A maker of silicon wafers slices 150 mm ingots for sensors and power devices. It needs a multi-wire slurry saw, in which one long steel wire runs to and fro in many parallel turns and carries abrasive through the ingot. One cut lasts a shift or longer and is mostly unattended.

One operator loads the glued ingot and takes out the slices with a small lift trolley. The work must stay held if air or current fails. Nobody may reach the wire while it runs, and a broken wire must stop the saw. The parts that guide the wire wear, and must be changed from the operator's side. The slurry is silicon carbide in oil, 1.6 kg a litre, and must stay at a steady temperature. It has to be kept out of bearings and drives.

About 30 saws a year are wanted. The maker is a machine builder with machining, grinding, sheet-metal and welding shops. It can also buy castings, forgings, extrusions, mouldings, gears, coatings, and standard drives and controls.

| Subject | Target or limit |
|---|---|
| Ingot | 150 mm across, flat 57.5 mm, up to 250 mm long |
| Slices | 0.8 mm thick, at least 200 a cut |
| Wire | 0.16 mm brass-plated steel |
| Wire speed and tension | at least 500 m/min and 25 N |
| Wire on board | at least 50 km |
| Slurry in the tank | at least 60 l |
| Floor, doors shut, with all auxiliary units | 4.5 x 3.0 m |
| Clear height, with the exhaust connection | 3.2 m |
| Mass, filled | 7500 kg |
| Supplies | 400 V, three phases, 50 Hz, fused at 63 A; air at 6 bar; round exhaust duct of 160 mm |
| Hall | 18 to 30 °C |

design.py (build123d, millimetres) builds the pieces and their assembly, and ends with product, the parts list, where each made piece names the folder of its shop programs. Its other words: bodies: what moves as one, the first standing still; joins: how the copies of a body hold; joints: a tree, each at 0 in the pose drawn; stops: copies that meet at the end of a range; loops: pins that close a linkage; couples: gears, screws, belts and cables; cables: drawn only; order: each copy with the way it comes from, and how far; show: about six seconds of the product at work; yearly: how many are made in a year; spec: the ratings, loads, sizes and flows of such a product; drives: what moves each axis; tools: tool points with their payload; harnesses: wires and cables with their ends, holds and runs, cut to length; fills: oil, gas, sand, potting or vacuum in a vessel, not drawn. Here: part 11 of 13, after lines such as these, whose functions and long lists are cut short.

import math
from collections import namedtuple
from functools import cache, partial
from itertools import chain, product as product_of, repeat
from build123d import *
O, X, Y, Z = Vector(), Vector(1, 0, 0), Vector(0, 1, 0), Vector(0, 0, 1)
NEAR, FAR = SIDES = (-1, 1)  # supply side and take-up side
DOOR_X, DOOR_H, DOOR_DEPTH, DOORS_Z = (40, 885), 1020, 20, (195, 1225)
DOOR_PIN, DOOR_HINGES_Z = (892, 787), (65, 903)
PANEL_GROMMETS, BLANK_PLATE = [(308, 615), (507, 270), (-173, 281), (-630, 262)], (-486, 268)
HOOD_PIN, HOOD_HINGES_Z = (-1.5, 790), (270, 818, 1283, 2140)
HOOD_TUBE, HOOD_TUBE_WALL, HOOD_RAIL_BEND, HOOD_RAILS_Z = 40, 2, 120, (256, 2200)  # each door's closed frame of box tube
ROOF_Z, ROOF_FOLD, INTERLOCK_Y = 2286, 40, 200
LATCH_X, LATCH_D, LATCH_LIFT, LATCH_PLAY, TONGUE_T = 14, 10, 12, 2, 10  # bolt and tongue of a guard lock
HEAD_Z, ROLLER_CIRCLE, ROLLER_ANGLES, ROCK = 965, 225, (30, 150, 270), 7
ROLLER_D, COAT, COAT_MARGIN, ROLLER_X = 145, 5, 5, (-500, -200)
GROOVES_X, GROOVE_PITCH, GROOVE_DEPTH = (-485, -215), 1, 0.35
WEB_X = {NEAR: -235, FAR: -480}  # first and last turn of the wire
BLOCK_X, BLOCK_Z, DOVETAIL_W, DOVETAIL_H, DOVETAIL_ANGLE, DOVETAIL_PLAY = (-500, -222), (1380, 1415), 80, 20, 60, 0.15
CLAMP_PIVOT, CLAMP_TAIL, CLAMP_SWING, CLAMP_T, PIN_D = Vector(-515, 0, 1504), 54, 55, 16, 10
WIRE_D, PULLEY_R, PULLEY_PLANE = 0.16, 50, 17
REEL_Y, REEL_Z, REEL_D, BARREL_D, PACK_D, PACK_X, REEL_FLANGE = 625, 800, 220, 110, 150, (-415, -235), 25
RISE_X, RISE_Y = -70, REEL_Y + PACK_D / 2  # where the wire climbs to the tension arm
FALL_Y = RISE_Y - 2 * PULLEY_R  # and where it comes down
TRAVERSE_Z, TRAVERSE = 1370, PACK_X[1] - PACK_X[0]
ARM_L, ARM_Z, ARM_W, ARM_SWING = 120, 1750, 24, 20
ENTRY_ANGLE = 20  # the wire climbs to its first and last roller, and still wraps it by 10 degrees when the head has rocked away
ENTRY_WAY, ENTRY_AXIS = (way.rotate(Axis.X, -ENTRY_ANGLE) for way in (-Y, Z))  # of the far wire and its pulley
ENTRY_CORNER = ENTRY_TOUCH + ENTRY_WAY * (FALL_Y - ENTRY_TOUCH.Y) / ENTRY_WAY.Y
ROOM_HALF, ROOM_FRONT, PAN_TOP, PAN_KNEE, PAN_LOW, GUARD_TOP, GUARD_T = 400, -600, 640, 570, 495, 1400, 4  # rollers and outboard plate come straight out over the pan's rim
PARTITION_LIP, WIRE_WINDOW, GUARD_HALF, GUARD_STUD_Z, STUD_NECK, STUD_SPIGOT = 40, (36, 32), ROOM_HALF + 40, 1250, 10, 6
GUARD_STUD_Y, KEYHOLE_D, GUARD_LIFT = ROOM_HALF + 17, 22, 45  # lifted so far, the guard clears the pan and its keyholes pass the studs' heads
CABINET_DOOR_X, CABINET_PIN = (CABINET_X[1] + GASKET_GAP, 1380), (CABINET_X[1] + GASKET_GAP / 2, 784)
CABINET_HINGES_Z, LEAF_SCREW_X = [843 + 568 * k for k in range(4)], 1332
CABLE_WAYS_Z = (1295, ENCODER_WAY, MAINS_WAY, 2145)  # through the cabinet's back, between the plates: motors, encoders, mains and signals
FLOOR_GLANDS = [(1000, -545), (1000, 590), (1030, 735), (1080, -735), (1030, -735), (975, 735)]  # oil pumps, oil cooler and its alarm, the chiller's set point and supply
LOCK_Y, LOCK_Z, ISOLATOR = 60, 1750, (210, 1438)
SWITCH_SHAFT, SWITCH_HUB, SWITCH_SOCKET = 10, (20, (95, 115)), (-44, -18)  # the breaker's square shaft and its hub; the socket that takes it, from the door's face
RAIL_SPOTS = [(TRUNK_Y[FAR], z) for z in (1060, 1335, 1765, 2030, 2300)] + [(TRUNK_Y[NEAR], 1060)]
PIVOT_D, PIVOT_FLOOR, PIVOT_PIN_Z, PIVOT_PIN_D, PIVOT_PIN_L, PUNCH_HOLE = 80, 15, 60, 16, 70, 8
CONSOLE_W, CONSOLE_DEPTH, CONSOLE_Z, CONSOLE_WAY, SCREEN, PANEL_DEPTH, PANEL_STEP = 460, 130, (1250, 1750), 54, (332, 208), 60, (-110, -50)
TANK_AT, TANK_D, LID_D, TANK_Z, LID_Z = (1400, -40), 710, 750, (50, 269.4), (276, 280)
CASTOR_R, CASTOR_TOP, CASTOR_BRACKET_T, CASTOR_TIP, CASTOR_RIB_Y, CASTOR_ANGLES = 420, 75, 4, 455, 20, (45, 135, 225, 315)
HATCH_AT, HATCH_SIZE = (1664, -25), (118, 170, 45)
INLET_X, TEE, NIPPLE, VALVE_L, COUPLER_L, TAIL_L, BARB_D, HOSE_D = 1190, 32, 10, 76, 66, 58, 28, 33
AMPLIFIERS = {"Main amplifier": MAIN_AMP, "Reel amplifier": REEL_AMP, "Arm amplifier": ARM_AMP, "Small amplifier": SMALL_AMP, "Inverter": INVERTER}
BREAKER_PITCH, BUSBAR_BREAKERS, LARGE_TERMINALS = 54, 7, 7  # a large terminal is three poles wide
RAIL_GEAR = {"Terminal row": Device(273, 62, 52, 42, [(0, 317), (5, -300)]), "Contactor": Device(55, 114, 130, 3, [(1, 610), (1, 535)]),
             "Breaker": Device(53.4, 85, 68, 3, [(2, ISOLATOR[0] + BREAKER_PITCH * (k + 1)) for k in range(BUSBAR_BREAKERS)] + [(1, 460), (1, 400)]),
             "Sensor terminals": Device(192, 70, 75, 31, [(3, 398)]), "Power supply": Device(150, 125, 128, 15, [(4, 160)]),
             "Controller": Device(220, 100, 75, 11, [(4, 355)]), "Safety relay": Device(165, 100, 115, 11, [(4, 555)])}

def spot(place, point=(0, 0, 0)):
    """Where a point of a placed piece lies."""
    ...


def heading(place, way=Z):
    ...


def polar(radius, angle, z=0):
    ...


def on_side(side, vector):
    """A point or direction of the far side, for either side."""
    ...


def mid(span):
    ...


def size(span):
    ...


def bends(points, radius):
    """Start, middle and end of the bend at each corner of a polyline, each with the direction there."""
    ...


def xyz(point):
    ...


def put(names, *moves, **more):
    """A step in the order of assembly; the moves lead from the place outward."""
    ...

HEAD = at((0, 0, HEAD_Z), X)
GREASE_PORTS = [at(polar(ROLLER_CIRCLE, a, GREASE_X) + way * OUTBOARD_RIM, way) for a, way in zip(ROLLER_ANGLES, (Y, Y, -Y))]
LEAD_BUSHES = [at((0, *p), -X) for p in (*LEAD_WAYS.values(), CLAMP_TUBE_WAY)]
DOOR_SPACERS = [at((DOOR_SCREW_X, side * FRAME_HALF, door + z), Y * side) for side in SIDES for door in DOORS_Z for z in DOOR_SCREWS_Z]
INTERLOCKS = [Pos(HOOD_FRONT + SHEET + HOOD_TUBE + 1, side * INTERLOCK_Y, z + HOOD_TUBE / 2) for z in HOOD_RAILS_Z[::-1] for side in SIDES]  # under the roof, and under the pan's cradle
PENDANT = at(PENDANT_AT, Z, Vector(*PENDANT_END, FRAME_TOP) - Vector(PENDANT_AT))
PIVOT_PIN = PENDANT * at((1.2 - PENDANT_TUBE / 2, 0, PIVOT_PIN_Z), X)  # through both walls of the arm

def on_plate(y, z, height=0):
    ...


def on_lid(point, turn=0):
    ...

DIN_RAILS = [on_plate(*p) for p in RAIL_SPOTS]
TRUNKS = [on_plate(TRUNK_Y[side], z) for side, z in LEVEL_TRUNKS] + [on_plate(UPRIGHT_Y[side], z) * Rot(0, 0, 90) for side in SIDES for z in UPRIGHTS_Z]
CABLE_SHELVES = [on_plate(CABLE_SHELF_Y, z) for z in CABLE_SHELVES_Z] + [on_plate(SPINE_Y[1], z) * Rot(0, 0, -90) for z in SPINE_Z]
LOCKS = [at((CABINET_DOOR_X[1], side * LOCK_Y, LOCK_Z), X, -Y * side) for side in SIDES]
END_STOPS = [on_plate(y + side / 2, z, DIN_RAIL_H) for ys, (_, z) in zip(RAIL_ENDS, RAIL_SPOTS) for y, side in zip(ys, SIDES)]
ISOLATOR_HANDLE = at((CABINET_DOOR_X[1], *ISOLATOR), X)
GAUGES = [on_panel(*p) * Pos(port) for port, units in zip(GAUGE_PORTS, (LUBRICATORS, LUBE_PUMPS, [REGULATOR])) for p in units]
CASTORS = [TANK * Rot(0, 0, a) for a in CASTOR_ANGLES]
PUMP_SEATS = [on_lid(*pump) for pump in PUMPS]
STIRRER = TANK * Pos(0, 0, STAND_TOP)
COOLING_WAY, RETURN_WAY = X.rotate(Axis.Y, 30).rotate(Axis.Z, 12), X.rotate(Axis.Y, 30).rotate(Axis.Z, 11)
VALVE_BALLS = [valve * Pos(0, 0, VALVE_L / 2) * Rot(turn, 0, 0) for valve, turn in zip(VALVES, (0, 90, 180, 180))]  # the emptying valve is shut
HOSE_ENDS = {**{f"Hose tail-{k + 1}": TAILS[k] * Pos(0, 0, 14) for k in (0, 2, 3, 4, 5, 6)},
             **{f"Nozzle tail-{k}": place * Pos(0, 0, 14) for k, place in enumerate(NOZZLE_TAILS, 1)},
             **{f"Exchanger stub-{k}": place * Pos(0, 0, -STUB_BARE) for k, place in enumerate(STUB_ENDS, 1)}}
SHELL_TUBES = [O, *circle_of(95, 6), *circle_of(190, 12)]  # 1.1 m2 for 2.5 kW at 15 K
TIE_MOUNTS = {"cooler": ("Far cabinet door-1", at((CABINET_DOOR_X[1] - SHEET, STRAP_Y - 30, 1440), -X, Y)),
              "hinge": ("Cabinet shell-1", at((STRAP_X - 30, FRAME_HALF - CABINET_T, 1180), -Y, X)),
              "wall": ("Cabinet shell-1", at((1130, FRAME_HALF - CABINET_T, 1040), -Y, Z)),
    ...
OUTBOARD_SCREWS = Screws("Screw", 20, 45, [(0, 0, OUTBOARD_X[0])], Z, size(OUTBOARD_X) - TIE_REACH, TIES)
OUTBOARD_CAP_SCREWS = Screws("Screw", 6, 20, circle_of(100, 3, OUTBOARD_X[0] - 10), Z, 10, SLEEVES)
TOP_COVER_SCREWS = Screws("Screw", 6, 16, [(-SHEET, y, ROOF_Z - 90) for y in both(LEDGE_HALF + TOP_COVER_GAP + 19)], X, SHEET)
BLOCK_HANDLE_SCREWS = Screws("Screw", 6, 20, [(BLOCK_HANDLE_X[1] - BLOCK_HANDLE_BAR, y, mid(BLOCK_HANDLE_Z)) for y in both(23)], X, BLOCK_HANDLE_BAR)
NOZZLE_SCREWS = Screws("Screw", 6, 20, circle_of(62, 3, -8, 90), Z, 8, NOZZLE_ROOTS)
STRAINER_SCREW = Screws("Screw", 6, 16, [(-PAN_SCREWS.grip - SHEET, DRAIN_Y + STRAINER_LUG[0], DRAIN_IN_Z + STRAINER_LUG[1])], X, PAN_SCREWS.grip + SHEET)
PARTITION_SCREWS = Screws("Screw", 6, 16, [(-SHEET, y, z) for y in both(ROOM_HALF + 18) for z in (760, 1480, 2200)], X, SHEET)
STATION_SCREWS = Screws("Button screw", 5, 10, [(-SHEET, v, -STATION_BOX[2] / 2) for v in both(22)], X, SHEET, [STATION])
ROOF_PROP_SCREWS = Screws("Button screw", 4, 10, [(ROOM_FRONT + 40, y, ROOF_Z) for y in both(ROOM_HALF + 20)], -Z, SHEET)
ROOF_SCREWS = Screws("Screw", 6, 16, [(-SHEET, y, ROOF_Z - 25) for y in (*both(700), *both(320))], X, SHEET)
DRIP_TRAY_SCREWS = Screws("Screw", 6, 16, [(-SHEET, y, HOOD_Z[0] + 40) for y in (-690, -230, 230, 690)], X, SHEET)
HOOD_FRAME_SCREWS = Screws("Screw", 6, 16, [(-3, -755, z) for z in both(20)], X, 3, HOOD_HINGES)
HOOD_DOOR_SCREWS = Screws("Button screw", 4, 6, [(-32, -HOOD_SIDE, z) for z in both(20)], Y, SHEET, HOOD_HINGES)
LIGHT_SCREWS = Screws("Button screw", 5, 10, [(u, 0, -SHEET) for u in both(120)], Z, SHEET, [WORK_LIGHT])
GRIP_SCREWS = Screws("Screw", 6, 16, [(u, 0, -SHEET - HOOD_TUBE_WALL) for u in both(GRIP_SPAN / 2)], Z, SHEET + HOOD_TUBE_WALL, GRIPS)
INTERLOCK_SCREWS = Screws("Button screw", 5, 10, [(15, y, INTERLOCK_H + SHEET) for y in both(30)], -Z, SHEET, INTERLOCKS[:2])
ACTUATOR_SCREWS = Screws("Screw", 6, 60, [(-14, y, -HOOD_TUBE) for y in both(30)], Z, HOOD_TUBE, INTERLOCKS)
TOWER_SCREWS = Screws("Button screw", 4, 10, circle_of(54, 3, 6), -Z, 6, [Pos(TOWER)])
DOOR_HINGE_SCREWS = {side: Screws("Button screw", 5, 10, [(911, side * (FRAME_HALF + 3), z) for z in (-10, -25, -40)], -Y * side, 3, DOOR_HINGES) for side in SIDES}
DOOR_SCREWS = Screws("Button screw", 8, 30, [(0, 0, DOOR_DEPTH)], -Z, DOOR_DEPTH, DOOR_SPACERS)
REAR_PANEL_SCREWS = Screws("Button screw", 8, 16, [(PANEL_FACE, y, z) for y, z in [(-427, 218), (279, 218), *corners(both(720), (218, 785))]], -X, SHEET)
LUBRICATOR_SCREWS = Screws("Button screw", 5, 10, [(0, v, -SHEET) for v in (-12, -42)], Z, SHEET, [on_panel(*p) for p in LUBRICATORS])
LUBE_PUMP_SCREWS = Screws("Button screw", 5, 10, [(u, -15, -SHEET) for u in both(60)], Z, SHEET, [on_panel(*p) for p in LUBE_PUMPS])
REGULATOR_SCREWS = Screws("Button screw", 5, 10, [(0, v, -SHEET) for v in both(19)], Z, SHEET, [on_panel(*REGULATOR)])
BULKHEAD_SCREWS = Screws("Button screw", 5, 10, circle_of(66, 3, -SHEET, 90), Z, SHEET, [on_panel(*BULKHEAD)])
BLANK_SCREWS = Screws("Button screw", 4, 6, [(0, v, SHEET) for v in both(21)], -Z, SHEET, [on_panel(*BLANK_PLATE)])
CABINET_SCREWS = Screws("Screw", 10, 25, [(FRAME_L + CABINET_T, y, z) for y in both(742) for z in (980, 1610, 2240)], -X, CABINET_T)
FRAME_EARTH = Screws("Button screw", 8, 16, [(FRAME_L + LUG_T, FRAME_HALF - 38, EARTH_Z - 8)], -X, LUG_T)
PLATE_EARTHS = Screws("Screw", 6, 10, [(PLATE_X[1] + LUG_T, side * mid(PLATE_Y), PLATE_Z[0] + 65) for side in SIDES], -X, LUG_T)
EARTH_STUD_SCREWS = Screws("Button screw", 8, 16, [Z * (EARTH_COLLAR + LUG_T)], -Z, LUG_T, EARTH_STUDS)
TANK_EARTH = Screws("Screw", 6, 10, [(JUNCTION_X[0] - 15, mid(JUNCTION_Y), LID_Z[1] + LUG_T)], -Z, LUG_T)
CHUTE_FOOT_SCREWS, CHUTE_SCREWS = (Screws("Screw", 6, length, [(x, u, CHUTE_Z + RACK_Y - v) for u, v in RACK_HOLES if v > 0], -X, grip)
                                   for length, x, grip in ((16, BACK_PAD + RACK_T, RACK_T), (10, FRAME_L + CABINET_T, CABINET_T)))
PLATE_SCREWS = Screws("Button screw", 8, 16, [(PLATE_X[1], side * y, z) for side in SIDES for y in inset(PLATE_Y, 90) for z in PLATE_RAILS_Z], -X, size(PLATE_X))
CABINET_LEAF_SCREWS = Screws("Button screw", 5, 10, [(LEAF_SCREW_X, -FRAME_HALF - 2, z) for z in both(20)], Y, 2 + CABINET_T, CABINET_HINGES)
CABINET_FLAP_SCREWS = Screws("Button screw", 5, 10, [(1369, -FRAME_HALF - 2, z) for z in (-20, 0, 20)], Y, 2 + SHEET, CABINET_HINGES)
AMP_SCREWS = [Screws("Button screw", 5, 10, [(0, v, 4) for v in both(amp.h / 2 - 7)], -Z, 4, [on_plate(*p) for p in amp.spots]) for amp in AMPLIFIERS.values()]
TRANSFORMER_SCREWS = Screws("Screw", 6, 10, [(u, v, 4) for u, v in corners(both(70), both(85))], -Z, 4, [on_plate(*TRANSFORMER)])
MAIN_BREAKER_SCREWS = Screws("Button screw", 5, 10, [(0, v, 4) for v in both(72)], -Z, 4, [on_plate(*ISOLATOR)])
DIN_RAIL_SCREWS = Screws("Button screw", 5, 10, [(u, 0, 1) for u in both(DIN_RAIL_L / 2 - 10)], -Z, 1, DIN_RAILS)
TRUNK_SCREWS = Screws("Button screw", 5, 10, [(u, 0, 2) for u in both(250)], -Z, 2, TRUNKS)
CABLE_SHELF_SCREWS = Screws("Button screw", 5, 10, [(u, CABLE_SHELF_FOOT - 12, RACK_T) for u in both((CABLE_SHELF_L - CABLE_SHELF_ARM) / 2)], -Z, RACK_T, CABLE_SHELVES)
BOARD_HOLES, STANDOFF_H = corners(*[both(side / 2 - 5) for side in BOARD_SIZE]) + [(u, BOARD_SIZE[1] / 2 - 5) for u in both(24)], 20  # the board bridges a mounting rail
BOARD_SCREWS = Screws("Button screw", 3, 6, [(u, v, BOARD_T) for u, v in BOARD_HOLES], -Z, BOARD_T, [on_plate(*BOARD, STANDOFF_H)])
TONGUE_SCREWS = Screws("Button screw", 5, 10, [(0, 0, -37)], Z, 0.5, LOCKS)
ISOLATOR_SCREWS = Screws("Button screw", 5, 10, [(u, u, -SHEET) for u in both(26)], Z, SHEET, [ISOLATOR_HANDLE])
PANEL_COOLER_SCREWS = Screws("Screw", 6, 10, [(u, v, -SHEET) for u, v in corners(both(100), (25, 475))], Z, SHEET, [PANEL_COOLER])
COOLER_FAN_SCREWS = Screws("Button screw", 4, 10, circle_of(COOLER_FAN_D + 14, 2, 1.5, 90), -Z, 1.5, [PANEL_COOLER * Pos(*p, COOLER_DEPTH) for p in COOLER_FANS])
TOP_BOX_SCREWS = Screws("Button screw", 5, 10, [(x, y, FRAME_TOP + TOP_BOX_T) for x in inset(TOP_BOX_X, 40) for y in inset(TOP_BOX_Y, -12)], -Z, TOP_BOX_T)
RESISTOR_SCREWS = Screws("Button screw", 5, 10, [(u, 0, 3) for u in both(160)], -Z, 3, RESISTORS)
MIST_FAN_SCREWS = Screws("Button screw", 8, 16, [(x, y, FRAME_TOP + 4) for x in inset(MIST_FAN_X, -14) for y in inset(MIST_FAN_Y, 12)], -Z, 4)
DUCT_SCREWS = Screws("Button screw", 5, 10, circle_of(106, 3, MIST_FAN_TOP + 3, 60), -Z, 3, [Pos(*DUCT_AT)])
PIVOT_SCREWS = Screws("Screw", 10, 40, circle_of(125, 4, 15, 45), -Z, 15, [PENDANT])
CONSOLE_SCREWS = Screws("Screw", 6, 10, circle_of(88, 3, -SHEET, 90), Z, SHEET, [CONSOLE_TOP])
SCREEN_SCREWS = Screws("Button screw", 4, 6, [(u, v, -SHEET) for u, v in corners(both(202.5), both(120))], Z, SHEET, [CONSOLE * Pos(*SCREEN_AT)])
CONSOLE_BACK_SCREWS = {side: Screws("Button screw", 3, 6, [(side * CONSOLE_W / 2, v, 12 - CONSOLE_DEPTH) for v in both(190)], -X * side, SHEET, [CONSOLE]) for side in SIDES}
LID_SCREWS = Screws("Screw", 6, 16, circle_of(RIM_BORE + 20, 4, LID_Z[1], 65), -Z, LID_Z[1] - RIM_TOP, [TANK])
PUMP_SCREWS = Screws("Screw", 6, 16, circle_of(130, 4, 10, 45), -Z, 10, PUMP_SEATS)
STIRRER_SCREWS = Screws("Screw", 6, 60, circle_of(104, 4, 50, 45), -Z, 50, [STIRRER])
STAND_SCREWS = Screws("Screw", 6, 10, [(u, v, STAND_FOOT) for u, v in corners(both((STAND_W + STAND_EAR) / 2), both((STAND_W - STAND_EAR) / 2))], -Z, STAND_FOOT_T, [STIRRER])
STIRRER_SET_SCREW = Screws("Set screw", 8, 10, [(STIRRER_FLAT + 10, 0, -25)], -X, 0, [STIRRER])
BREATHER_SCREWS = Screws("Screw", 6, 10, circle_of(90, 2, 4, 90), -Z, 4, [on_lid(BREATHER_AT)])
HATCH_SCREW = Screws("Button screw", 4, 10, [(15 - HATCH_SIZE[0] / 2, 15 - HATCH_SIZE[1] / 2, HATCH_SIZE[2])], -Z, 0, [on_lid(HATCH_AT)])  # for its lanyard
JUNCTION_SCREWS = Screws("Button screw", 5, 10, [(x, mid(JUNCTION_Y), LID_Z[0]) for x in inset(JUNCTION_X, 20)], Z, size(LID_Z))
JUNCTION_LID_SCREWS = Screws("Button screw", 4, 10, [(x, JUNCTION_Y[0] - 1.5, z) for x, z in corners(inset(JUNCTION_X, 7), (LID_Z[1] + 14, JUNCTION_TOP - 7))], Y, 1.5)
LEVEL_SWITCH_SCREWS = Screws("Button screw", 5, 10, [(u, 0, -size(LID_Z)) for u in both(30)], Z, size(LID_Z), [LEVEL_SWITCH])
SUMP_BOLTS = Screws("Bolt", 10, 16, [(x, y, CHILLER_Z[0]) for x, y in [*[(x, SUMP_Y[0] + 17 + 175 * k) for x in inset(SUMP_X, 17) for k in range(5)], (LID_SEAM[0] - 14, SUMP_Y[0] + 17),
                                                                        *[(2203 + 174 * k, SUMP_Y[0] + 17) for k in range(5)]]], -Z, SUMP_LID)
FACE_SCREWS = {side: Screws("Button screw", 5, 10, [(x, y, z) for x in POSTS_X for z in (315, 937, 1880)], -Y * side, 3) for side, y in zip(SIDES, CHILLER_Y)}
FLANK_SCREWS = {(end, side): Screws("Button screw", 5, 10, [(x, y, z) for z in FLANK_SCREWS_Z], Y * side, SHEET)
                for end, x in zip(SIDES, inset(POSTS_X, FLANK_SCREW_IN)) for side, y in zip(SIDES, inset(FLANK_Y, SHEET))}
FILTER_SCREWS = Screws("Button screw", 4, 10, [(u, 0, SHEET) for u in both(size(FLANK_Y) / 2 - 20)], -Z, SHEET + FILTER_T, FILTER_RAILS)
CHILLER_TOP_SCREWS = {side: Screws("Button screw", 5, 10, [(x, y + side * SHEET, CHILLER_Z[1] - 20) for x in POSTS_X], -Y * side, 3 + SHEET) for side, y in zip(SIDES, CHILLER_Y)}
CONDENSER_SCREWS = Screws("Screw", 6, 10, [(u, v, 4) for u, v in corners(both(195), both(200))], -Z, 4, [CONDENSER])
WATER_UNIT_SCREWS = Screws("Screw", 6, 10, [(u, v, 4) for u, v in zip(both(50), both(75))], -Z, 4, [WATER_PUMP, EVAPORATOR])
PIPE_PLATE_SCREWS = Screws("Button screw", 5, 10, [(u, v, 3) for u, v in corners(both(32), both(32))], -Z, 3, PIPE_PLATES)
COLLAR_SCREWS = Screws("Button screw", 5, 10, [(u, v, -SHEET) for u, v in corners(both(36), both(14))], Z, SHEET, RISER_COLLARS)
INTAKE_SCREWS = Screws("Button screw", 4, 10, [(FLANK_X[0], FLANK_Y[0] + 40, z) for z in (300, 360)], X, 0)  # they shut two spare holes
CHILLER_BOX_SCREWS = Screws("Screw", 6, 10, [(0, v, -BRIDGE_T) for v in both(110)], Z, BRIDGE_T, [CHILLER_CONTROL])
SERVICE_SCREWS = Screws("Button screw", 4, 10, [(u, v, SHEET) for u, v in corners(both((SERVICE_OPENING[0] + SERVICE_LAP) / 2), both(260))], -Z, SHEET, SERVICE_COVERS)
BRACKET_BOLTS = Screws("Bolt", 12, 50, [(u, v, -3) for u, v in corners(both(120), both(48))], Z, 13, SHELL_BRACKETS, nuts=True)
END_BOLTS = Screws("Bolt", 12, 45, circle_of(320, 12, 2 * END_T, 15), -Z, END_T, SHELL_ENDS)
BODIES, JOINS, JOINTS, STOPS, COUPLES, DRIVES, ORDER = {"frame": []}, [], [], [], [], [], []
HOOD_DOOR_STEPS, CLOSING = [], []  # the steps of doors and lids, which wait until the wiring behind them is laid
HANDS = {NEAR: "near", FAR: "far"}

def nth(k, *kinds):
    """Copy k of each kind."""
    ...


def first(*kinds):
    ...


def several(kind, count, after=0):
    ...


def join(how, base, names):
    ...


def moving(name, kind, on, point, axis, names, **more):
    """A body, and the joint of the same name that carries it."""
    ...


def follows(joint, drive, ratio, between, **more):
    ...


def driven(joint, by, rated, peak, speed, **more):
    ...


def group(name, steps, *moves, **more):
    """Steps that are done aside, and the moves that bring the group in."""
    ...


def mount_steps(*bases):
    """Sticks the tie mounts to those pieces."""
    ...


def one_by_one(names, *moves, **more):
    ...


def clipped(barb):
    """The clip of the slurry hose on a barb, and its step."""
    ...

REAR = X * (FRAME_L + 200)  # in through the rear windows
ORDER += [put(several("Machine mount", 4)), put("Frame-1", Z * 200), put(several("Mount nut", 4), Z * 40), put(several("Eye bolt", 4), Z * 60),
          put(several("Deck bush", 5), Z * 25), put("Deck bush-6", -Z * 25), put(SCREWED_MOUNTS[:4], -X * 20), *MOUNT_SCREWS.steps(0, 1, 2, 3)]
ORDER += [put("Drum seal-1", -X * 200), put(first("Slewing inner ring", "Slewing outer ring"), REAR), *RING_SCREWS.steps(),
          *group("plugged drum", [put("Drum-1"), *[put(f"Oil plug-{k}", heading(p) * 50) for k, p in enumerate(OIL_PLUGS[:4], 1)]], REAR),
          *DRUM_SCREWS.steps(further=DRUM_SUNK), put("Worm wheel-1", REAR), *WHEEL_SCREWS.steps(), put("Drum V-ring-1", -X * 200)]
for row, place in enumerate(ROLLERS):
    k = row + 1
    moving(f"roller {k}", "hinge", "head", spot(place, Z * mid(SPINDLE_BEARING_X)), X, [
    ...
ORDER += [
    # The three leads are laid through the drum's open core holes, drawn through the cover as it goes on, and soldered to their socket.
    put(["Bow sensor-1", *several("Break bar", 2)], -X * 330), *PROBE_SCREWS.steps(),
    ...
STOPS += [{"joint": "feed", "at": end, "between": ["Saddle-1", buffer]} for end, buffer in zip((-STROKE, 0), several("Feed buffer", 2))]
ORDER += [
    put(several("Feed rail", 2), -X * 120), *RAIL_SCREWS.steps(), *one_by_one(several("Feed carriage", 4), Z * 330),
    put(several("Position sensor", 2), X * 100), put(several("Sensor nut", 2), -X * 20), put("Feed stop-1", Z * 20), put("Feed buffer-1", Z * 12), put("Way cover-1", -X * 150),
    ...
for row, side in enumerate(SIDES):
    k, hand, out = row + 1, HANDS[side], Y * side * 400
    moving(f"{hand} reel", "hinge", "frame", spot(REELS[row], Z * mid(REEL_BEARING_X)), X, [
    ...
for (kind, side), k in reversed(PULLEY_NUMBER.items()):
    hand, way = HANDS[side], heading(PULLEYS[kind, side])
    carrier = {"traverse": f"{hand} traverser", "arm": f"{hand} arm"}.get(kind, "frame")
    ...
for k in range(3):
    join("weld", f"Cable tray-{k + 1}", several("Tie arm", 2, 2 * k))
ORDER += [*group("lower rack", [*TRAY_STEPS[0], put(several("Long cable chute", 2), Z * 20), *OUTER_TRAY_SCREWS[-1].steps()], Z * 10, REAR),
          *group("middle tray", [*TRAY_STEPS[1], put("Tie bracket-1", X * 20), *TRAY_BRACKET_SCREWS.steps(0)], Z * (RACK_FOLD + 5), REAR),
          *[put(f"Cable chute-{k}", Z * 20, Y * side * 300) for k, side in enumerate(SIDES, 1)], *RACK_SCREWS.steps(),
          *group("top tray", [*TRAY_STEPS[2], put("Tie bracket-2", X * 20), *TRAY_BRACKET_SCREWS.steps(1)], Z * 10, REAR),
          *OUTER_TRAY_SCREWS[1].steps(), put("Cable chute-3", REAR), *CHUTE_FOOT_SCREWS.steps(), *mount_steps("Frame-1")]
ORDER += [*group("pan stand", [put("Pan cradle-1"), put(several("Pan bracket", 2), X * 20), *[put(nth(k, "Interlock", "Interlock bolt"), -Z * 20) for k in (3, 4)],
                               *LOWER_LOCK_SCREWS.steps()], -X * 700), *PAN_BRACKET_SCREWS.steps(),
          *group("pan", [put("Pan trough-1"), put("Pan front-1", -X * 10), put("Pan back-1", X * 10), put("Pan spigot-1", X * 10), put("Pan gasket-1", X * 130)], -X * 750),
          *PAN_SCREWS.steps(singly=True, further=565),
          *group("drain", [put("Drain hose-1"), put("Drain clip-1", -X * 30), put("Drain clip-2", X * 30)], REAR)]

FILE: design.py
for row, side in enumerate(SIDES):
    k, hand = row + 1, HANDS[side]
    nozzle, partition = first(f"{hand.title()} nozzle", f"{hand.title()} partition")
    join("weld", nozzle, [f"Nozzle flange-{k}"])
    join("weld", partition, [f"Guard stud-{k}"])
    ORDER += [*group(f"{hand} nozzle", [put(nozzle), put(f"Nozzle flange-{k}", X * 120), put(f"Pipe cap-{k}", -X * 20)], -X * 720), *NOZZLE_SCREWS.steps(row),
              put(f"Nozzle tail-{k}", REAR), clipped(f"Nozzle tail-{k}"), *group(f"{hand} partition", [put(partition), put(f"Guard stud-{k}", -X * 10)], Z * 30, -X * 620)]
ORDER += [*PARTITION_SCREWS.steps(), put("Work station-1", -Y * 45, -X * 160), *STATION_SCREWS.steps(), put("Stop button-2", -X * 80),
          put("Drain strainer-1", -X * 200, Vector(0, -100, 90), Z * 115, -X * 450), put(STRAINER_SCREW.names(), -X * 570, Z * 200, -X * 200)]

# Rollers and outboard support go in as they do at each change: over the pan, between the partitions
ORDER += [
    *[step for k in (1, 2, 3) for step in group(f"coated roller {k}", [put(f"Roller core-{k}"), put(f"Roller coat-{k}", in_place="poured")], -X * 450)],
    *group("outboard support", [put("Outboard plate-1"), *[put(nth(k, "Outboard bearing inner", "Outboard bearing outer"), -X * 40) for k in (1, 2, 3)],
                                put(several("Hub seal", 3, 2), X * 20), put(several("Arbor", 3), X * 70), put(several("Lock nut", 3, 3), -X * 20),
                                *[put(f"Grease nipple-{k}", heading(HEAD * port) * 10) for k, port in enumerate(GREASE_PORTS, 1)]], -X * 200),
    *OUTBOARD_SCREWS.steps(), put(several("Draw bolt", 3), -X * 380), put(several("Outboard cap", 3), -X * 40), *OUTBOARD_CAP_SCREWS.steps()]

# The work on its block, and the guard in front of it
DOOR_SWINGS = (132, 132, 105, 132)  # the far lower door meets the oil cooler
HOOD_SWING, CABINET_SWING, QUARTER = {NEAR: 162, FAR: 138}, {NEAR: 180, FAR: 150}, 90
UNLOCKED = {side: {f"{hand} {lock}": LATCH_LIFT for lock in ("guard lock", "lower guard lock")} for side, hand in HANDS.items()}
HOOD_FREE = {"pendant": -QUARTER, **UNLOCKED[NEAR], **UNLOCKED[FAR]}
HOOD_OPEN = {**HOOD_FREE, "near hood door": 100, "far hood door": 100}
moving("work", "slide", "feed", (mid(BLOCK_X), 0, BLOCK_Z[1]), -X, [*first("Mounting block", "Block handle", "Beam", "Ingot"), *BLOCK_HANDLE_SCREWS.names()], range=[0, size(BLOCK_X)], comes_out=True,
       after={"clamp": CLAMP_SWING, **HOOD_OPEN})
STOPS += [{"joint": "work", "at": 0, "between": first("Mounting block", "Block stop")}]
join("glue", "Beam-1", first("Mounting block", "Ingot"))
GUARD_RANGE = [0, GUARD_LIFT + (KEYHOLE_D - STUD_NECK) / 2]
moving("splash guard", "slide", "frame", (ROOM_FRONT - GUARD_T / 2, 0, GUARD_STUD_Z), Z, ["Splash guard-1"], range=GUARD_RANGE, holds_by="hand", after=HOOD_OPEN)
STOPS += [{"joint": "splash guard", "at": end, "between": first("Splash guard", stop)} for end, stop in zip(GUARD_RANGE, ("Pan trough", "Guard stud"))]

# Hood
join("weld", "Roof-1", ["Roof spigot-1"])
join("glue", "Roof-1", ["Roof seal-1"])
join("weld", "Drip tray-1", [*several("Tray leg", 2), "Drain cock-2"])
join("glue", "Far hood door-1", ["Door edge seal-1"])
ORDER += [put("Splash guard-1", Z * GUARD_LIFT, -X * 60),
          *group("drip tray", [put("Drip tray-1"), put([*several("Tray leg", 2), "Drain cock-2"], -Z * 10)], -X * 700), put(DRIP_TRAY_SCREWS.names(), -X * 20, Z * 60),
          *group("roof", [put("Roof-1"), put("Roof spigot-1", Z * 10), put(first("Tower pole", "Green lamp", "Amber lamp", "Red lamp"), Z * 20), *TOWER_SCREWS.steps(),
                          put("Work light-1", -Z * 50), *[put(nth(k, "Interlock", "Interlock bolt"), -Z * 50) for k in (1, 2)], *INTERLOCK_SCREWS.steps(), *LIGHT_SCREWS.steps()],
                 Z * (ROOF_FOLD + 5), -X * 700),
          put(ROOF_SCREWS.names(), -X * 20, -Z * 60, -X * 700), *ROOF_PROP_SCREWS.steps(), put("Roof seal-1", -X * 130, Z * 20),
          put("Top way cover-1", -X * 220, -Z * 100, -X * 450), *TOP_COVER_SCREWS.steps()]
for row, side in enumerate(SIDES):
    k, hand = row + 1, HANDS[side]
    door, seal = f"{hand.title()} hood door-1", f"Hood seal-{k}"
    rails, stiles = (several(kind, 2, 2 * row) for kind in ("Hood rail", "Hood stile"))
    hinges, edge_seal, locks = range(4 * row, 4 * row + 4), several("Door edge seal", row), (row, row + 2)
    cases, bolts, tongues = ([f"{kind}-{lock + 1}" for lock in locks] for kind in ("Interlock", "Interlock bolt", "Interlock actuator"))
    for name, lock, case, bolt in zip(UNLOCKED[side], locks, cases, bolts):
        moving(name, "slide", "frame", spot(INTERLOCKS[lock], (LATCH_X, 0, 20)), Z, [bolt], range=[0, LATCH_LIFT])
        driven(name, [case, bolt], 5, 10, 100)
    moving(f"{hand} hood door", "hinge", "frame", (HOOD_PIN[0], side * HOOD_PIN[1], HOOD_HINGES_Z[2]), -Z * side, [
        door, seal, *edge_seal, *rails, *stiles, *tongues, *nth(k, "Window pane", "Glazing strip", "Door grip"), *several("Hood hinge flap", 4, 4 * row), *HOOD_DOOR_SCREWS.names(*hinges),
        *GRIP_SCREWS.names(row), *ACTUATOR_SCREWS.names(*locks)], range=[0, HOOD_SWING[side]], after={"pendant": -QUARTER * row, **UNLOCKED[side]})
    STOPS += [{"joint": f"{hand} hood door", "at": 0, "between": [tongues[0], cases[0]]}]
    join("weld", door, rails + stiles)
    for stile in stiles:
        join("weld", stile, rails)
    join("glue", stiles[1], [seal])
    join("snap", f"Glazing strip-{k}", [door, f"Window pane-{k}"])
    inward = (Vector(40, -side * 4, 0), X * 700)
    HOOD_DOOR_STEPS += [*[put(nth(h + 1, "Hood hinge leaf", "Hood hinge flap"), Y * side * 60) for h in hinges], *HOOD_FRAME_SCREWS.steps(*hinges),
              *group(f"{hand} hood leaf", [put(door), *group(f"{hand} hood frame", [put(rails[0]), put(stiles, Z * 20), put(rails[1], Z * 20)], *inward),
                                           put(seal, X * 100), *one_by_one(nth(k, "Glazing strip", "Window pane"), X * 40),
                                           put(f"Door grip-{k}", -X * 20), *GRIP_SCREWS.steps(row, further=HOOD_TUBE), put(tongues, X * 40), *ACTUATOR_SCREWS.steps(*locks),
                                           *one_by_one(edge_seal, -Y * 20)], -X * 700, aside={bolt: xyz(Z * LATCH_LIFT) for bolt in bolts}),
              *HOOD_DOOR_SCREWS.steps(*hinges)]

# Rear panel
PANEL_UNITS = [nth(k, *kinds) for kinds in (("Lubricator body", "Lubricator dome", "Lubricator cap"), ("Lube pump", "Lube reservoir")) for k in (1, 2)]
PANEL_BUSHES = several("Lead bush", len(PANEL_GROMMETS), len(LEAD_BUSHES))
join("snap", "Rear panel-1", PANEL_BUSHES)
ORDER += [*group("rear panel", [
    put("Rear panel-1"), put(PANEL_BUSHES, X * 25), put(first("Blank plate", "Bulkhead"), X * 60), *BLANK_SCREWS.steps(), *BULKHEAD_SCREWS.steps(),
    *one_by_one(["Flow sensor-1", "Pipe tee-3"], -X * 20), put("Hose tail-6", Z * 20), put("Hose tail-7", -Z * 20), clipped("Hose tail-6"), clipped("Hose tail-7"),
    *[put(unit, X * 200) for unit in (*PANEL_UNITS, first("Regulator", "Regulator knob"))], *LUBRICATOR_SCREWS.steps(), *LUBE_PUMP_SCREWS.steps(), *REGULATOR_SCREWS.steps(),
    put("Air manifold-1", -X * 20), *[put(nth(k + 1, "Gauge case", "Gauge dial"), X * 12) for k in range(len(GAUGES))]], X * 220), *REAR_PANEL_SCREWS.steps()]

# Electrical cabinet
RAIL_DEVICES = [(f"{kind}-{k}", rail) for kind, device in RAIL_GEAR.items() for k, (rail, _) in enumerate(device.spots, 1)]
RAIL_DEVICES += [(name, k // 2) for k, name in enumerate(several("End stop", len(END_STOPS)))]
FLOOR_FITTINGS = several("Cable gland", len(FLOOR_GLANDS))
join("weld", "Cabinet shell-1", [*first("Cabinet floor", "Cabinet top"), *several("Plate rail", 3), *several("Leaf strip", 2), *several("Earth stud", 3, 2)])
join("glue", "Cabinet shell-1", ["Port patch-1", *several("Cabinet gasket", 2)])
join("weld", "Lock bar-1", first("Cabinet floor", "Cabinet top"))
join("snap", "Cabinet shell-1", several("Cable way grommet", len(CABLE_WAYS_Z)))
join("snap", "Cabinet floor-1", FLOOR_FITTINGS)
join("press", "Busbar-1", several("Breaker", BUSBAR_BREAKERS))
join("glue", "Far cabinet door-1", ["Rating plate-1"])
for name, rail in RAIL_DEVICES:
    join("snap", f"Din rail-{rail + 1}", [name])
for k in range(1, len(TRUNKS) + 1):
    join("snap", f"Trunk-{k}", nth(k, "Trunk lid"))
for k, (base, _) in enumerate(TIE_MOUNTS.values(), 1):
    join("glue", base, nth(k, "Tie mount"))


def plate_gear(side):
    """The steps of the trunks, rails, cable shelves and rail-mounted gear of one mounting plate."""
    steps = []
    for kind, places, screws in (("Trunk", TRUNKS, TRUNK_SCREWS), ("Din rail", DIN_RAILS, DIN_RAIL_SCREWS), ("Cable shelf", CABLE_SHELVES, CABLE_SHELF_SCREWS)):
        own = [k for k, place in enumerate(places) if spot(place).Y * side > 0]
        steps += [put([f"{kind}-{k + 1}" for k in own], X * 20), *screws.steps(*own)]
    return [*steps, put([name for name, rail in RAIL_DEVICES if RAIL_SPOTS[rail][0] * side > 0], X * 20)]

ORDER += [
    *group("cabinet", [put("Cabinet shell-1"), put(several("Plate rail", 3), X * 450), *[put(f"Leaf strip-{k}", -Y * side * 40, X * 60) for k, side in enumerate(SIDES, 1)],
                       *[put(f"Earth stud-{k}", -Y * side * 40, X * 120) for k, side in enumerate(SIDES, 4)],
                       put("Cabinet floor-1", -Z * 30), put("Cabinet top-1", Z * 30),
                       put("Earth stud-3", X * 450), put("Port patch-1", Y * 40, X * 450), put(several("Cable way grommet", len(CABLE_WAYS_Z)), X * 10),
                       put(FLOOR_FITTINGS, -Z * 20), put(several("Panel socket", 4), -Z * 30), put(several("Panel nut", 4, 8), Z * 40, X * 200),
                       put("Side socket-1", -Y * 30), put("Panel nut-8", Y * 40, X * 300), *mount_steps("Cabinet shell-1", "Cabinet floor-1"), put("Lock bar-1", X * 20)], X * 700),
    *CABINET_SCREWS.steps(), *CHUTE_SCREWS.steps(),
    *group("drive plate", [put("Drive plate-1"), put([*[name for kind, amp in AMPLIFIERS.items() for name in several(kind, len(amp.spots))], "Transformer-1"], X * 20),
                           *[step for screws in (*AMP_SCREWS, TRANSFORMER_SCREWS) for step in screws.steps()], *plate_gear(NEAR)], X * 450),
    *group("control plate", [put("Control plate-1"), put(first("Main breaker", "Breaker shaft"), X * 20), *MAIN_BREAKER_SCREWS.steps(), *plate_gear(FAR), put("Busbar-1", -Z * 10, X * 80),
                             put(several("Standoff", len(BOARD_HOLES)), X * 20), put("Wire board-1", X * 20), *BOARD_SCREWS.steps()], X * 60, Y * 15, X * 390),
    *PLATE_SCREWS.steps(), *PLATE_EARTHS.steps(), *FRAME_EARTH.steps(), *EARTH_STUD_SCREWS.steps(2, 3, 4)]
# The plugs have passed the bare holes of the front wall; the slit bushes then close round the leads
ORDER += [put(several("Lead bush", len(LEAD_BUSHES)), -X * 25), *HOOD_DOOR_STEPS]
CLOSING += [put(several("Trunk lid", len(TRUNKS)), X * 450), put(several("Cabinet gasket", 2), X * 10)]
COOLER_PARTS = [*first("Panel cooler", "Cooler filter"), *several("Cooler fan", 2)]
SWITCHED_OFF = {"far lock": QUARTER, "isolator": QUARTER}
DOOR_WAITS = {NEAR: {**SWITCHED_OFF, "far cabinet door": QUARTER, "near lock": QUARTER}, FAR: SWITCHED_OFF}
DOOR_GEAR = {NEAR: ["Door tab-1"], FAR: [*COOLER_PARTS, *several("Cooler foot", 4), *first("Rating plate", "Isolator base", "Tie mount"), *ISOLATOR_SCREWS.names(), *PANEL_COOLER_SCREWS.names(), *COOLER_FAN_SCREWS.names()]}
for row, side in ((1, FAR), (0, NEAR)):
    k, hand = row + 1, HANDS[side]
    door, hinges = f"{hand.title()} cabinet door-1", range(4 * row, 4 * row + 4)
    moving(f"{hand} cabinet door", "hinge", "frame", (CABINET_PIN[0], side * CABINET_PIN[1], CABINET_HINGES_Z[1]), Z * side, [
        door, *nth(k, "Lock housing", "Panel nut", "Hinge strip", "Earth stud"), *EARTH_STUD_SCREWS.names(row), *several("Cabinet hinge flap", 4, 4 * row), *CABINET_FLAP_SCREWS.names(*hinges), *DOOR_GEAR[side]],
        range=[0, CABINET_SWING[side]], after=DOOR_WAITS[side])
    moving(f"{hand} lock", "hinge", f"{hand} cabinet door", spot(LOCKS[row]), X, [*nth(k, "Lock spindle", "Lock tongue"), *TONGUE_SCREWS.names(row)],
           range=[0, QUARTER], holds_by=nth(k, "Lock housing", "Lock spindle"))
    join("weld", door, nth(k, "Earth stud", "Hinge strip"))
    gear = [put(COOLER_PARTS, X * 20), *PANEL_COOLER_SCREWS.steps(),
            *COOLER_FAN_SCREWS.steps(), put(several("Cooler foot", 4), -Z * 15), put("Rating plate-1", X * 10), *mount_steps(door)] if side == FAR else [put("Door tab-1", Y * 10)]
    CLOSING += [*group(f"{hand} cabinet leaf", [put(door), put(nth(k, "Hinge strip", "Earth stud"), -X * 30), *EARTH_STUD_SCREWS.steps(row),
                                              put(nth(k, "Lock housing", "Lock spindle"), X * 40), put(f"Panel nut-{k}", -X * 40),
                                              put(f"Lock tongue-{k}", -X * 10), *TONGUE_SCREWS.steps(row), *gear], Y * side * 26, X * 100),
              *[put(nth(h + 1, "Cabinet hinge leaf", "Cabinet hinge flap"), Y * side * 20) for h in hinges], *CABINET_LEAF_SCREWS.steps(*hinges), *CABINET_FLAP_SCREWS.steps(*hinges)]
    if side == FAR:
        CLOSING += [put(first("Isolator base", "Isolator handle"), X * 50), *ISOLATOR_SCREWS.steps()]
moving("isolator", "hinge", "far cabinet door", spot(ISOLATOR_HANDLE), X, ["Isolator handle-1"], range=[0, QUARTER], holds_by=first("Isolator base", "Isolator handle"))
moving("main switch", "hinge", "frame", spot(on_plate(*ISOLATOR, mid(SWITCH_HUB[1]))), X, ["Breaker shaft-1"], range=[0, QUARTER])
follows("main switch", "isolator", 1, first("Breaker shaft", "Isolator handle"))
join("weld", "Near cabinet door-1", ["Door tab-1"])

# Service doors
for row, (side, level) in enumerate((side, level) for side in SIDES for level in (0, 1)):
    hand, out = HANDS[side], Y * side
    name, door = f"{hand} {('lower', 'upper')[level]} door", f"{hand.title()} service door-{level + 1}"
    leaves, flaps = (several(f"{hand.title()} hinge {half}", 2, 2 * level) for half in ("leaf", "flap"))
    spacers, undone = several("Door spacer", 2, 2 * row), 360 * (DOOR_SCREWS.length - DOOR_DEPTH + 2.5) / DOOR_SCREWS.metric.pitch
    moving(name, "hinge", "frame", (DOOR_PIN[0], side * DOOR_PIN[1], DOORS_Z[level] + DOOR_HINGES_Z[0]), -Z * side, [door, *flaps, *spacers],
           range=[0, DOOR_SWINGS[row]], after={f"{name} screw {k}": undone for k in (1, 2)})
    for k in (0, 1):
        moving(f"{name} screw {k + 1}", "screw", "frame", spot(DOOR_SPACERS[2 * row + k]), out, DOOR_SCREWS.names(2 * row + k),
               pitch=DOOR_SCREWS.metric.pitch, range=[0, undone], comes_out=True)
    STOPS += [{"joint": name, "at": 0, "between": [spacers[0], "Frame-1"]}]
    join("weld", door, flaps + spacers)
    join("glue", "Frame-1", [f"Door gasket-{row + 1}"])
    CLOSING += [put(f"Door gasket-{row + 1}", out * 10), *group(f"{name} leaf", [put(door), put(spacers, -out * 30), *[put(list(hinge), X * 20) for hinge in zip(leaves, flaps)]], out * 40),
              *DOOR_HINGE_SCREWS[side].steps(2 * level, 2 * level + 1), *DOOR_SCREWS.steps(2 * row, 2 * row + 1)]

# Top of the frame and pendant
BUTTONS = ["Stop button-1", *several("Push button", 4)]
moving("pendant", "hinge", "frame", spot(PENDANT, Z * 70), Z, [
    *first("Pendant arm", "Pivot pin", "Pendant flange", "Console", "Console back", "Touch panel", "Touch screen"), *BUTTONS, *several("Panel nut", 5, 2), "Tie mount-4",
    *[name for screws in (CONSOLE_SCREWS, SCREEN_SCREWS, *CONSOLE_BACK_SCREWS.values()) for name in screws.names()]], range=[-QUARTER, 0])
STOPS += [{"joint": "pendant", "at": end, "between": first("Pivot pin", "Pendant pivot")} for end in (-QUARTER, 0)]
join("weld", "Top box-1", ["Top box back-1", *several("Top box end", 2)])
join("weld", "Top box end-2", ["Low cover-1"])
join("weld", "Pendant arm-1", ["Pendant flange-1"])
join("press", "Pendant arm-1", ["Pivot pin-1"])
join("glue", "Touch panel-1", ["Touch screen-1"])
join("clamp", "Suction duct-1", several("Duct clip", 2))
join("press", "Suction duct-1", first("Roof spigot", "Mist fan"))  # both ducts are pushed on by hand, and their clips make them tight
join("clamp", "Pressure duct-1", several("Duct clip", 2, 2))
join("press", "Pressure duct-1", first("Mist fan", "Exhaust duct"))
ORDER += [
    put([*several("Braking resistor", 2), *several("Top gland", 3)], Z * 30), *RESISTOR_SCREWS.steps(),
    *group("suction duct", [put("Suction duct-1"), put("Duct clip-1", -Z * 20), put("Duct clip-2", X * 20)], Z * 30), put("Mist fan-1", X * 60, Z * 300),
    *[put(MIST_FAN_SCREWS.names()[k::2], Z * 20, Y * side * 30, Z * 260) for k, side in enumerate(SIDES)],
    *group("top box", [put("Top box-1"), put("Top box back-1", Y * 20), put(several("Top box end", 2), -Z * 240), put("Low cover-1", X * 20)], Z * 260), *TOP_BOX_SCREWS.steps(),
    put("Exhaust duct-1", Z * 20), *DUCT_SCREWS.steps(singly=True),
    *group("pressure duct", [put("Pressure duct-1"), put(several("Duct clip", 2, 2), -X * 20)], X * 30),
    put("Pendant pivot-1", Z * 20), *PIVOT_SCREWS.steps(),
    *group("pendant arm", [put("Pendant arm-1"), put("Pendant flange-1", -Z * 20), put("Console-1", -Z * 20), put(CONSOLE_SCREWS.names(), -Z * 20, X * CONSOLE_DEPTH), put(first("Touch panel", "Touch screen"), -X * 70),
                           *SCREEN_SCREWS.steps(further=CONSOLE_DEPTH), put(BUTTONS, -X * 80), put(several("Panel nut", 5, 2), X * 80), put("Tie mount-4", X * 80)], Z * 130),
    put("Pivot pin-1", heading(PIVOT_PIN) * PIVOT_D), put("Console back-1", X * 30), *[step for screws in CONSOLE_BACK_SCREWS.values() for step in screws.steps()]]

# Slurry tank
LID_FITTINGS = [*first("Tank inlet", "Return pipe"), *several("Lid handle", 2), *several("Hatch coaming", 2), *several("Lid socket", 3)]
moving("stirrer", "hinge", "frame", spot(STIRRER), Z, [*first("Stirrer motor shaft", "Stirrer shaft", "Stirrer paddle"), "Locking nut-5", *STIRRER_SET_SCREW.names()])
driven("stirrer", first("Stirrer motor", "Stirrer motor shaft"), 7, 9, 600)
for k, (name, seat) in enumerate(zip(("cooling pump", "supply pump"), PUMP_SEATS), 1):
    moving(name, "hinge", "frame", spot(seat), Z, [f"Pump rotor-{k}"])
    driven(name, nth(k, "Slurry pump", "Pump rotor"), 1.36, 3, 16800)
for name, k, lever in (("supply valve", 1, 1), ("cooling valve", 3, 2), ("return valve", 4, 3)):
    moving(name, "hinge", "frame", spot(VALVE_BALLS[k - 1]), heading(VALVE_BALLS[k - 1], X), [f"Valve ball-{k}", f"Valve lever-{lever}"],
           range=[0, QUARTER], holds_by=nth(k, "Valve body", "Valve ball"))
moving("hatch", "slide", "frame", spot(on_lid(HATCH_AT)), Z, [*first("Hatch cover", "Hatch handle"), *HATCH_SCREW.names()], range=[0, 32], loose=True)
join("weld", "Tank shell-1", [*first("Tank bottom", "Tank rim", "Tank handle"), *several("Castor bracket", 4), *several("Castor rib", 8)])
for k in range(4):
    join("weld", f"Castor bracket-{k + 1}", several("Castor rib", 2, 2 * k))
join("glue", "Tank shell-1", several("Tank lagging", 4))
join("glue", "Tank rim-1", ["Lid gasket-1"])
join("snap", "Tank lid-1", ["Bypass grommet-1"])
join("weld", "Tank lid-1", ["Gauge guard-1", *LID_FITTINGS])
join("weld", "Gauge guard-1", ["Gauge guard top-1"])
join("weld", "Stirrer stand-1", first("Stirrer foot", "Stirrer plate"))
join("weld", "Hatch cover-1", ["Hatch handle-1"])
join("glue", "Cooling pipe-1", ["Long pipe wrap-1"])
join("glue", "Return pipe-1", ["Short pipe wrap-1"])
join("rests", "Spill tray-1", several("Castor wheel", 4))  # the castors swivel and roll, and the emptying valve turns with a spanner
ORDER += [
    put("Spill tray-1", X * 200),
    *group("tank", [
        put("Tank bottom-1"), put("Tank shell-1", Z * 10), put("Tank rim-1", Z * 10), put("Tank handle-1", X * 100),
        *[put(names, heading(place, X) * 30) for k, place in enumerate(CASTORS) for names in (f"Castor bracket-{k + 1}", several("Castor rib", 2, 2 * k))],
        *[put(f"Tank lagging-{k}", polar(8, a + 45)) for k, a in enumerate(CASTOR_ANGLES, 1)],
        *[put(nth(k, "Castor fork", "Castor wheel"), -Z * 30) for k in range(1, 5)], put(several("Locking nut", 4), Z * 20), put("Lid gasket-1", Z * 10),
        *group("tank lid", [
            put("Tank lid-1"), put(LID_FITTINGS, Z * 100),
            *group("stirrer stand", [put("Stirrer foot-1"), *one_by_one(first("Stirrer stand", "Stirrer plate"), Z * 20)], Z * 100), *STAND_SCREWS.steps(singly=True),
            *one_by_one(first("Gauge guard", "Gauge guard top"), Z * 200), put(first("Slurry probe", "Lid plug", "Level gauge"), Z * 400),
            put(first("Breather", "Junction box", "Level switch"), Z * 240), *BREATHER_SCREWS.steps(), *JUNCTION_SCREWS.steps(), *LEVEL_SWITCH_SCREWS.steps(), *TANK_EARTH.steps(),
            *group("stirrer drive", [put(first("Stirrer motor", "Stirrer motor shaft")), put("Stirrer shaft-1", -Z * 30), *STIRRER_SET_SCREW.steps()], Z * 400),
            *STIRRER_SCREWS.steps(singly=True, further=11), put("Stirrer paddle-1", -Z * 70), put("Locking nut-5", -Z * 20), put("Bypass grommet-1", Z * 10),
            put(nth(1, "Slurry pump", "Pump rotor"), Z * 450), *PUMP_SCREWS.steps(0, singly=True), put("Cooling pipe-1", heading(PUMP_SEATS[0], X) * 20, Z * 400),
            *group("supply pump and valves", [
                put(nth(2, "Slurry pump", "Pump rotor")), *one_by_one(first("Pipe nipple", "Pipe tee"), X * 30), put("Bypass pipe-1", -Z * 20),
                *one_by_one(["Quick coupler-1", "Pipe nipple-2", "Pipe tee-2"], Z * 20), put("Pipe nipple-3", -Y * 20), put("Pipe nipple-4", Y * 20),
                put(first("Valve body", "Valve ball", "Valve lever"), -Y * 20), put(nth(2, "Valve body", "Valve ball"), Y * 20),
                put("Hose tail-1", -Y * 20), put("Hose tail-2", Y * 20)], Z * 450), *PUMP_SCREWS.steps(1, singly=True),
            put("Quick coupler-2", COOLING_WAY * 20), put("Quick coupler-3", RETURN_WAY * 20),
            put([*nth(3, "Valve body", "Valve ball"), "Valve lever-2"], COOLING_WAY * 20), put("Hose tail-3", COOLING_WAY * 20),
            put([*nth(4, "Valve body", "Valve ball"), "Valve lever-3"], RETURN_WAY * 20), put("Hose tail-4", RETURN_WAY * 20),
            put(first("Long pipe wrap", "Short pipe wrap"), in_place="wound")], Z * 240), *LID_SCREWS.steps(singly=True),
        *group("hatch cover", [put("Hatch cover-1"), put("Hatch handle-1", Z * 10), *HATCH_SCREW.steps()], Z * 32)], X * 60, Z * 50, X * 900),
    put("Junction lid-1", -Y * 20, Z * 230), put(JUNCTION_LID_SCREWS.names(), -Y * 12, Z * 300), put("Hose tail-5", X * 20), *[clipped(f"Hose tail-{k}") for k in (1, 3, 4, 5)]]

# Water chiller, heat exchanger and oil cooler
join("snap", "Chiller back-1", several("Cable gland", 2, len(FLOOR_GLANDS)))
join("weld", "Sump-1", first("Sump rim", "Drain cock"))
join("weld", "Sump lid-1", several("Chiller post", 4))
join("weld", "Chiller shelf-1", several("Chiller post", 4))
join("weld", "Switch box bridge-1", [*several("Chiller post", 2, 1), "Earth stud-6"])
join("weld", "Exchanger shell-1", [*several("Tube plate", 2), *several("Water elbow", 2), *several("Shell boss", 2)])
join("glue", "Exchanger shell-1", ["Shell lagging-1"])
join("weld", "Exchanger tube-1", several("Baffle", 3))
for k, riser in enumerate(("Suction", "Return"), 1):
    join("weld", f"Pipe plate-{k}", [f"{riser} riser-1"])
    join("glue", f"{riser} riser-1", [f"{riser} lagging-1"])
    join("weld", f"Tube plate-{k}", [*several("Exchanger tube", len(SHELL_TUBES)), f"Bracket web-{k}"])
    join("weld", f"Bracket web-{k}", [f"Bracket plate-{k}"])
    join("weld", f"Exchanger cover-{k}", [f"Exchanger stub-{k}"])
    join("glue", f"Exchanger stub-{k}", [f"Stub lagging-{k}"])
    join("glue", f"Water elbow-{k}", [f"Elbow lagging-{k}"])

ORDER += [
    *group("chiller", [
        put("Sump-1"), put("Drain cock-1", Y * 20), *one_by_one(first("Sump rim", "Sump lid", "Riser lid"), Z * 20), *SUMP_BOLTS.steps(), put([*several("Chiller post", 4), *first("Water pump", "Evaporator")], Z * 20),
        *WATER_UNIT_SCREWS.steps(), put("Switch box bridge-1", -X * 20, Z * 1300), put("Earth stud-6", X * 200), put("Chiller control-1", X * 200), *CHILLER_BOX_SCREWS.steps(),
        *EARTH_STUD_SCREWS.steps(5), *mount_steps("Sump lid-1", "Switch box bridge-1"),
        *one_by_one(first("Chiller shelf", "Condensing unit"), Z * 900), *CONDENSER_SCREWS.steps(),
        *group("risers", [put("Intake panel-1"), put(several("Riser collar", 2), X * 10), *COLLAR_SCREWS.steps(), *INTAKE_SCREWS.steps(),
                          put(first("Suction riser", "Return riser"), -X * 70), put(several("Pipe plate", 2), -Z * 200)], Z * 200, -X * 300),
        *PIPE_PLATE_SCREWS.steps(0, 1, singly=True), put("Chiller side-1", X * 60),
        *[put(screws.names(), -Y * side * 12, -X * end * 40, Y * side * 200) for (end, side), screws in FLANK_SCREWS.items()],
        put("Air filter-1", -X * 20), put(several("Filter rail", 2), -X * 20), *FILTER_SCREWS.steps(),
        put("Chiller front-1", -Y * 20), *FACE_SCREWS[NEAR].steps(),
        *group("heat exchanger", [
            put("Tube plate-1"), put(several("Exchanger tube", len(SHELL_TUBES)), Z * 30), *one_by_one([*several("Baffle", 3), "Exchanger shell-1", "Tube plate-2"], Z * 920),
            put(several("Shell boss", 2), -Y * 50), put(several("Shell plug", 2), -Y * 25),
            put(several("Water elbow", 2), -X * 20), put(several("Pipe plate", 2, 2), Y * 60), put(several("Bracket web", 2), Y * 40), put(several("Bracket plate", 2), Y * 20),
            *[step for k, end in enumerate(SIDES, 1) for step in one_by_one(nth(k, "Cover seal", "Exchanger cover", "Exchanger stub"), Z * end * 80)], *END_BOLTS.steps()], -Y * 120),
        *BRACKET_BOLTS.steps(), *PIPE_PLATE_SCREWS.steps(2, 3), *map(clipped, several("Exchanger stub", 2)),
        put("Chiller back-1", Y * 20), *FACE_SCREWS[FAR].steps(), put(several("Cable gland", 2, len(FLOOR_GLANDS)), Y * 20),
        put("Chiller top-1", Z * 50), *[step for screws in CHILLER_TOP_SCREWS.values() for step in screws.steps()],
        *one_by_one([*first("Shell lagging", "Suction lagging", "Return lagging"), *several("Elbow lagging", 2), *several("Stub lagging", 2)], in_place="wound")], X * 300),
    put(first("Oil cooler", "Oil cooler grille"), Y * 300), put(several("Service cover", 2), X * 60), *SERVICE_SCREWS.steps()]
ORDER += CLOSING


# ---------------------------------------------------------------- Saw wire, and hoses for liquids

HOSE, OIL, BRAID = "black rubber", "#b9a965 plastic", "#66766a plastic"


def laid(d, finish, points, bodies=(), radius=None):
    """Along a polyline with round corners. bodies carry its first points; the others lie on the frame."""
    path = []
    for point in map(Vector, points):
        if len(path) > 1 and (path[-1] - path[-2]).cross(point - path[-1]).length < 1e-3:
            path.pop()
        if not path or (point - path[-1]).length > 1e-3:
            path.append(point)
    knots = zip(bends(path, radius or 3 * d), chain(bodies, repeat("frame")))
    return {"d": d, "finish": finish, "through": [[body, xyz(p), xyz(way)] for bend, body in knots for p, way in bend[::2]]}


def hung(d, finish, start, points, end, bodies=()):
    """Hangs in a curve through the points. start and end are places whose z points out of what it is fitted to."""
    points = [spot(start), *map(Vector, points), spot(end)]
    ways = [heading(start), *[((b - a).normalized() + (c - b).normalized()).normalized() for a, b, c in zip(points, points[1:], points[2:])], -heading(end)]
    return {"d": d, "finish": finish, "through": [[body, xyz(p), xyz(way)] for p, way, body in zip(points, ways, chain(bodies, repeat("frame")))]}


def saw_wire():
    """From the near reel over its five pulleys, round the rollers groove by groove, and by the mirrored path to the far reel."""
    paths = {}
    for side, hand in HANDS.items():
        rise, fall, x, corner = side * RISE_Y, side * FALL_Y, mid(PACK_X), on_side(side, ENTRY_CORNER) + X * WEB_X[side]
        points = [(x, rise, REEL_Z), (x, rise, TRAVERSE_Z + PULLEY_R), (RISE_X, rise, TRAVERSE_Z + PULLEY_R), (RISE_X, rise, ARM_Z + PULLEY_R),
                  (RISE_X, fall, ARM_Z + PULLEY_R), (RISE_X, fall, corner.Z), corner, corner + on_side(side, ENTRY_WAY) * 1.2 * PULLEY_R]
        carriers = chain([f"{hand} traverser"] * 2, ["frame"], [f"{hand} arm"] * 2, repeat("frame"))
        knots = [[body, xyz(p), xyz(way * -side)] for bend, body in zip(bends(points, PULLEY_R), carriers) for p, way in bend]
        paths[side] = [knot for knot, before in zip(knots, [None, *knots]) if knot != before]
    far, near, low = ROLLER_ANGLES
    turns = [(a, a + wrap, x - step * GROOVE_PITCH) for x in range(WEB_X[NEAR], WEB_X[FAR], -GROOVE_PITCH) for a, step in ((far, 0), (low, 0), (near, 1)) for wrap in (60, 0, -60)]
    lead_in, lead_out = ([(a, 90 + wrap, WEB_X[side]) for wrap in wraps] for a, side, wraps in ((near, NEAR, (ENTRY_ANGLE, 0)), (far, FAR, (0, -ENTRY_ANGLE))))
    web = [["head", xyz(spot(HEAD, polar(ROLLER_CIRCLE, a) + polar(ROLLER_D / 2, on, x))), xyz(heading(HEAD, polar(1, on - 90)))] for a, on, x in lead_in + turns + lead_out]
    return {"d": WIRE_D, "finish": "brass", "through": paths[NEAR] + web + paths[FAR][::-1]}


def on_tank(*points):
    return [(x, y, LID_Z[1] + z) for x, y, z in points]


def slurry_hose(start, points, end):
    return hung(HOSE_D, BRAID, HOSE_ENDS[start], points, HOSE_ENDS[end])
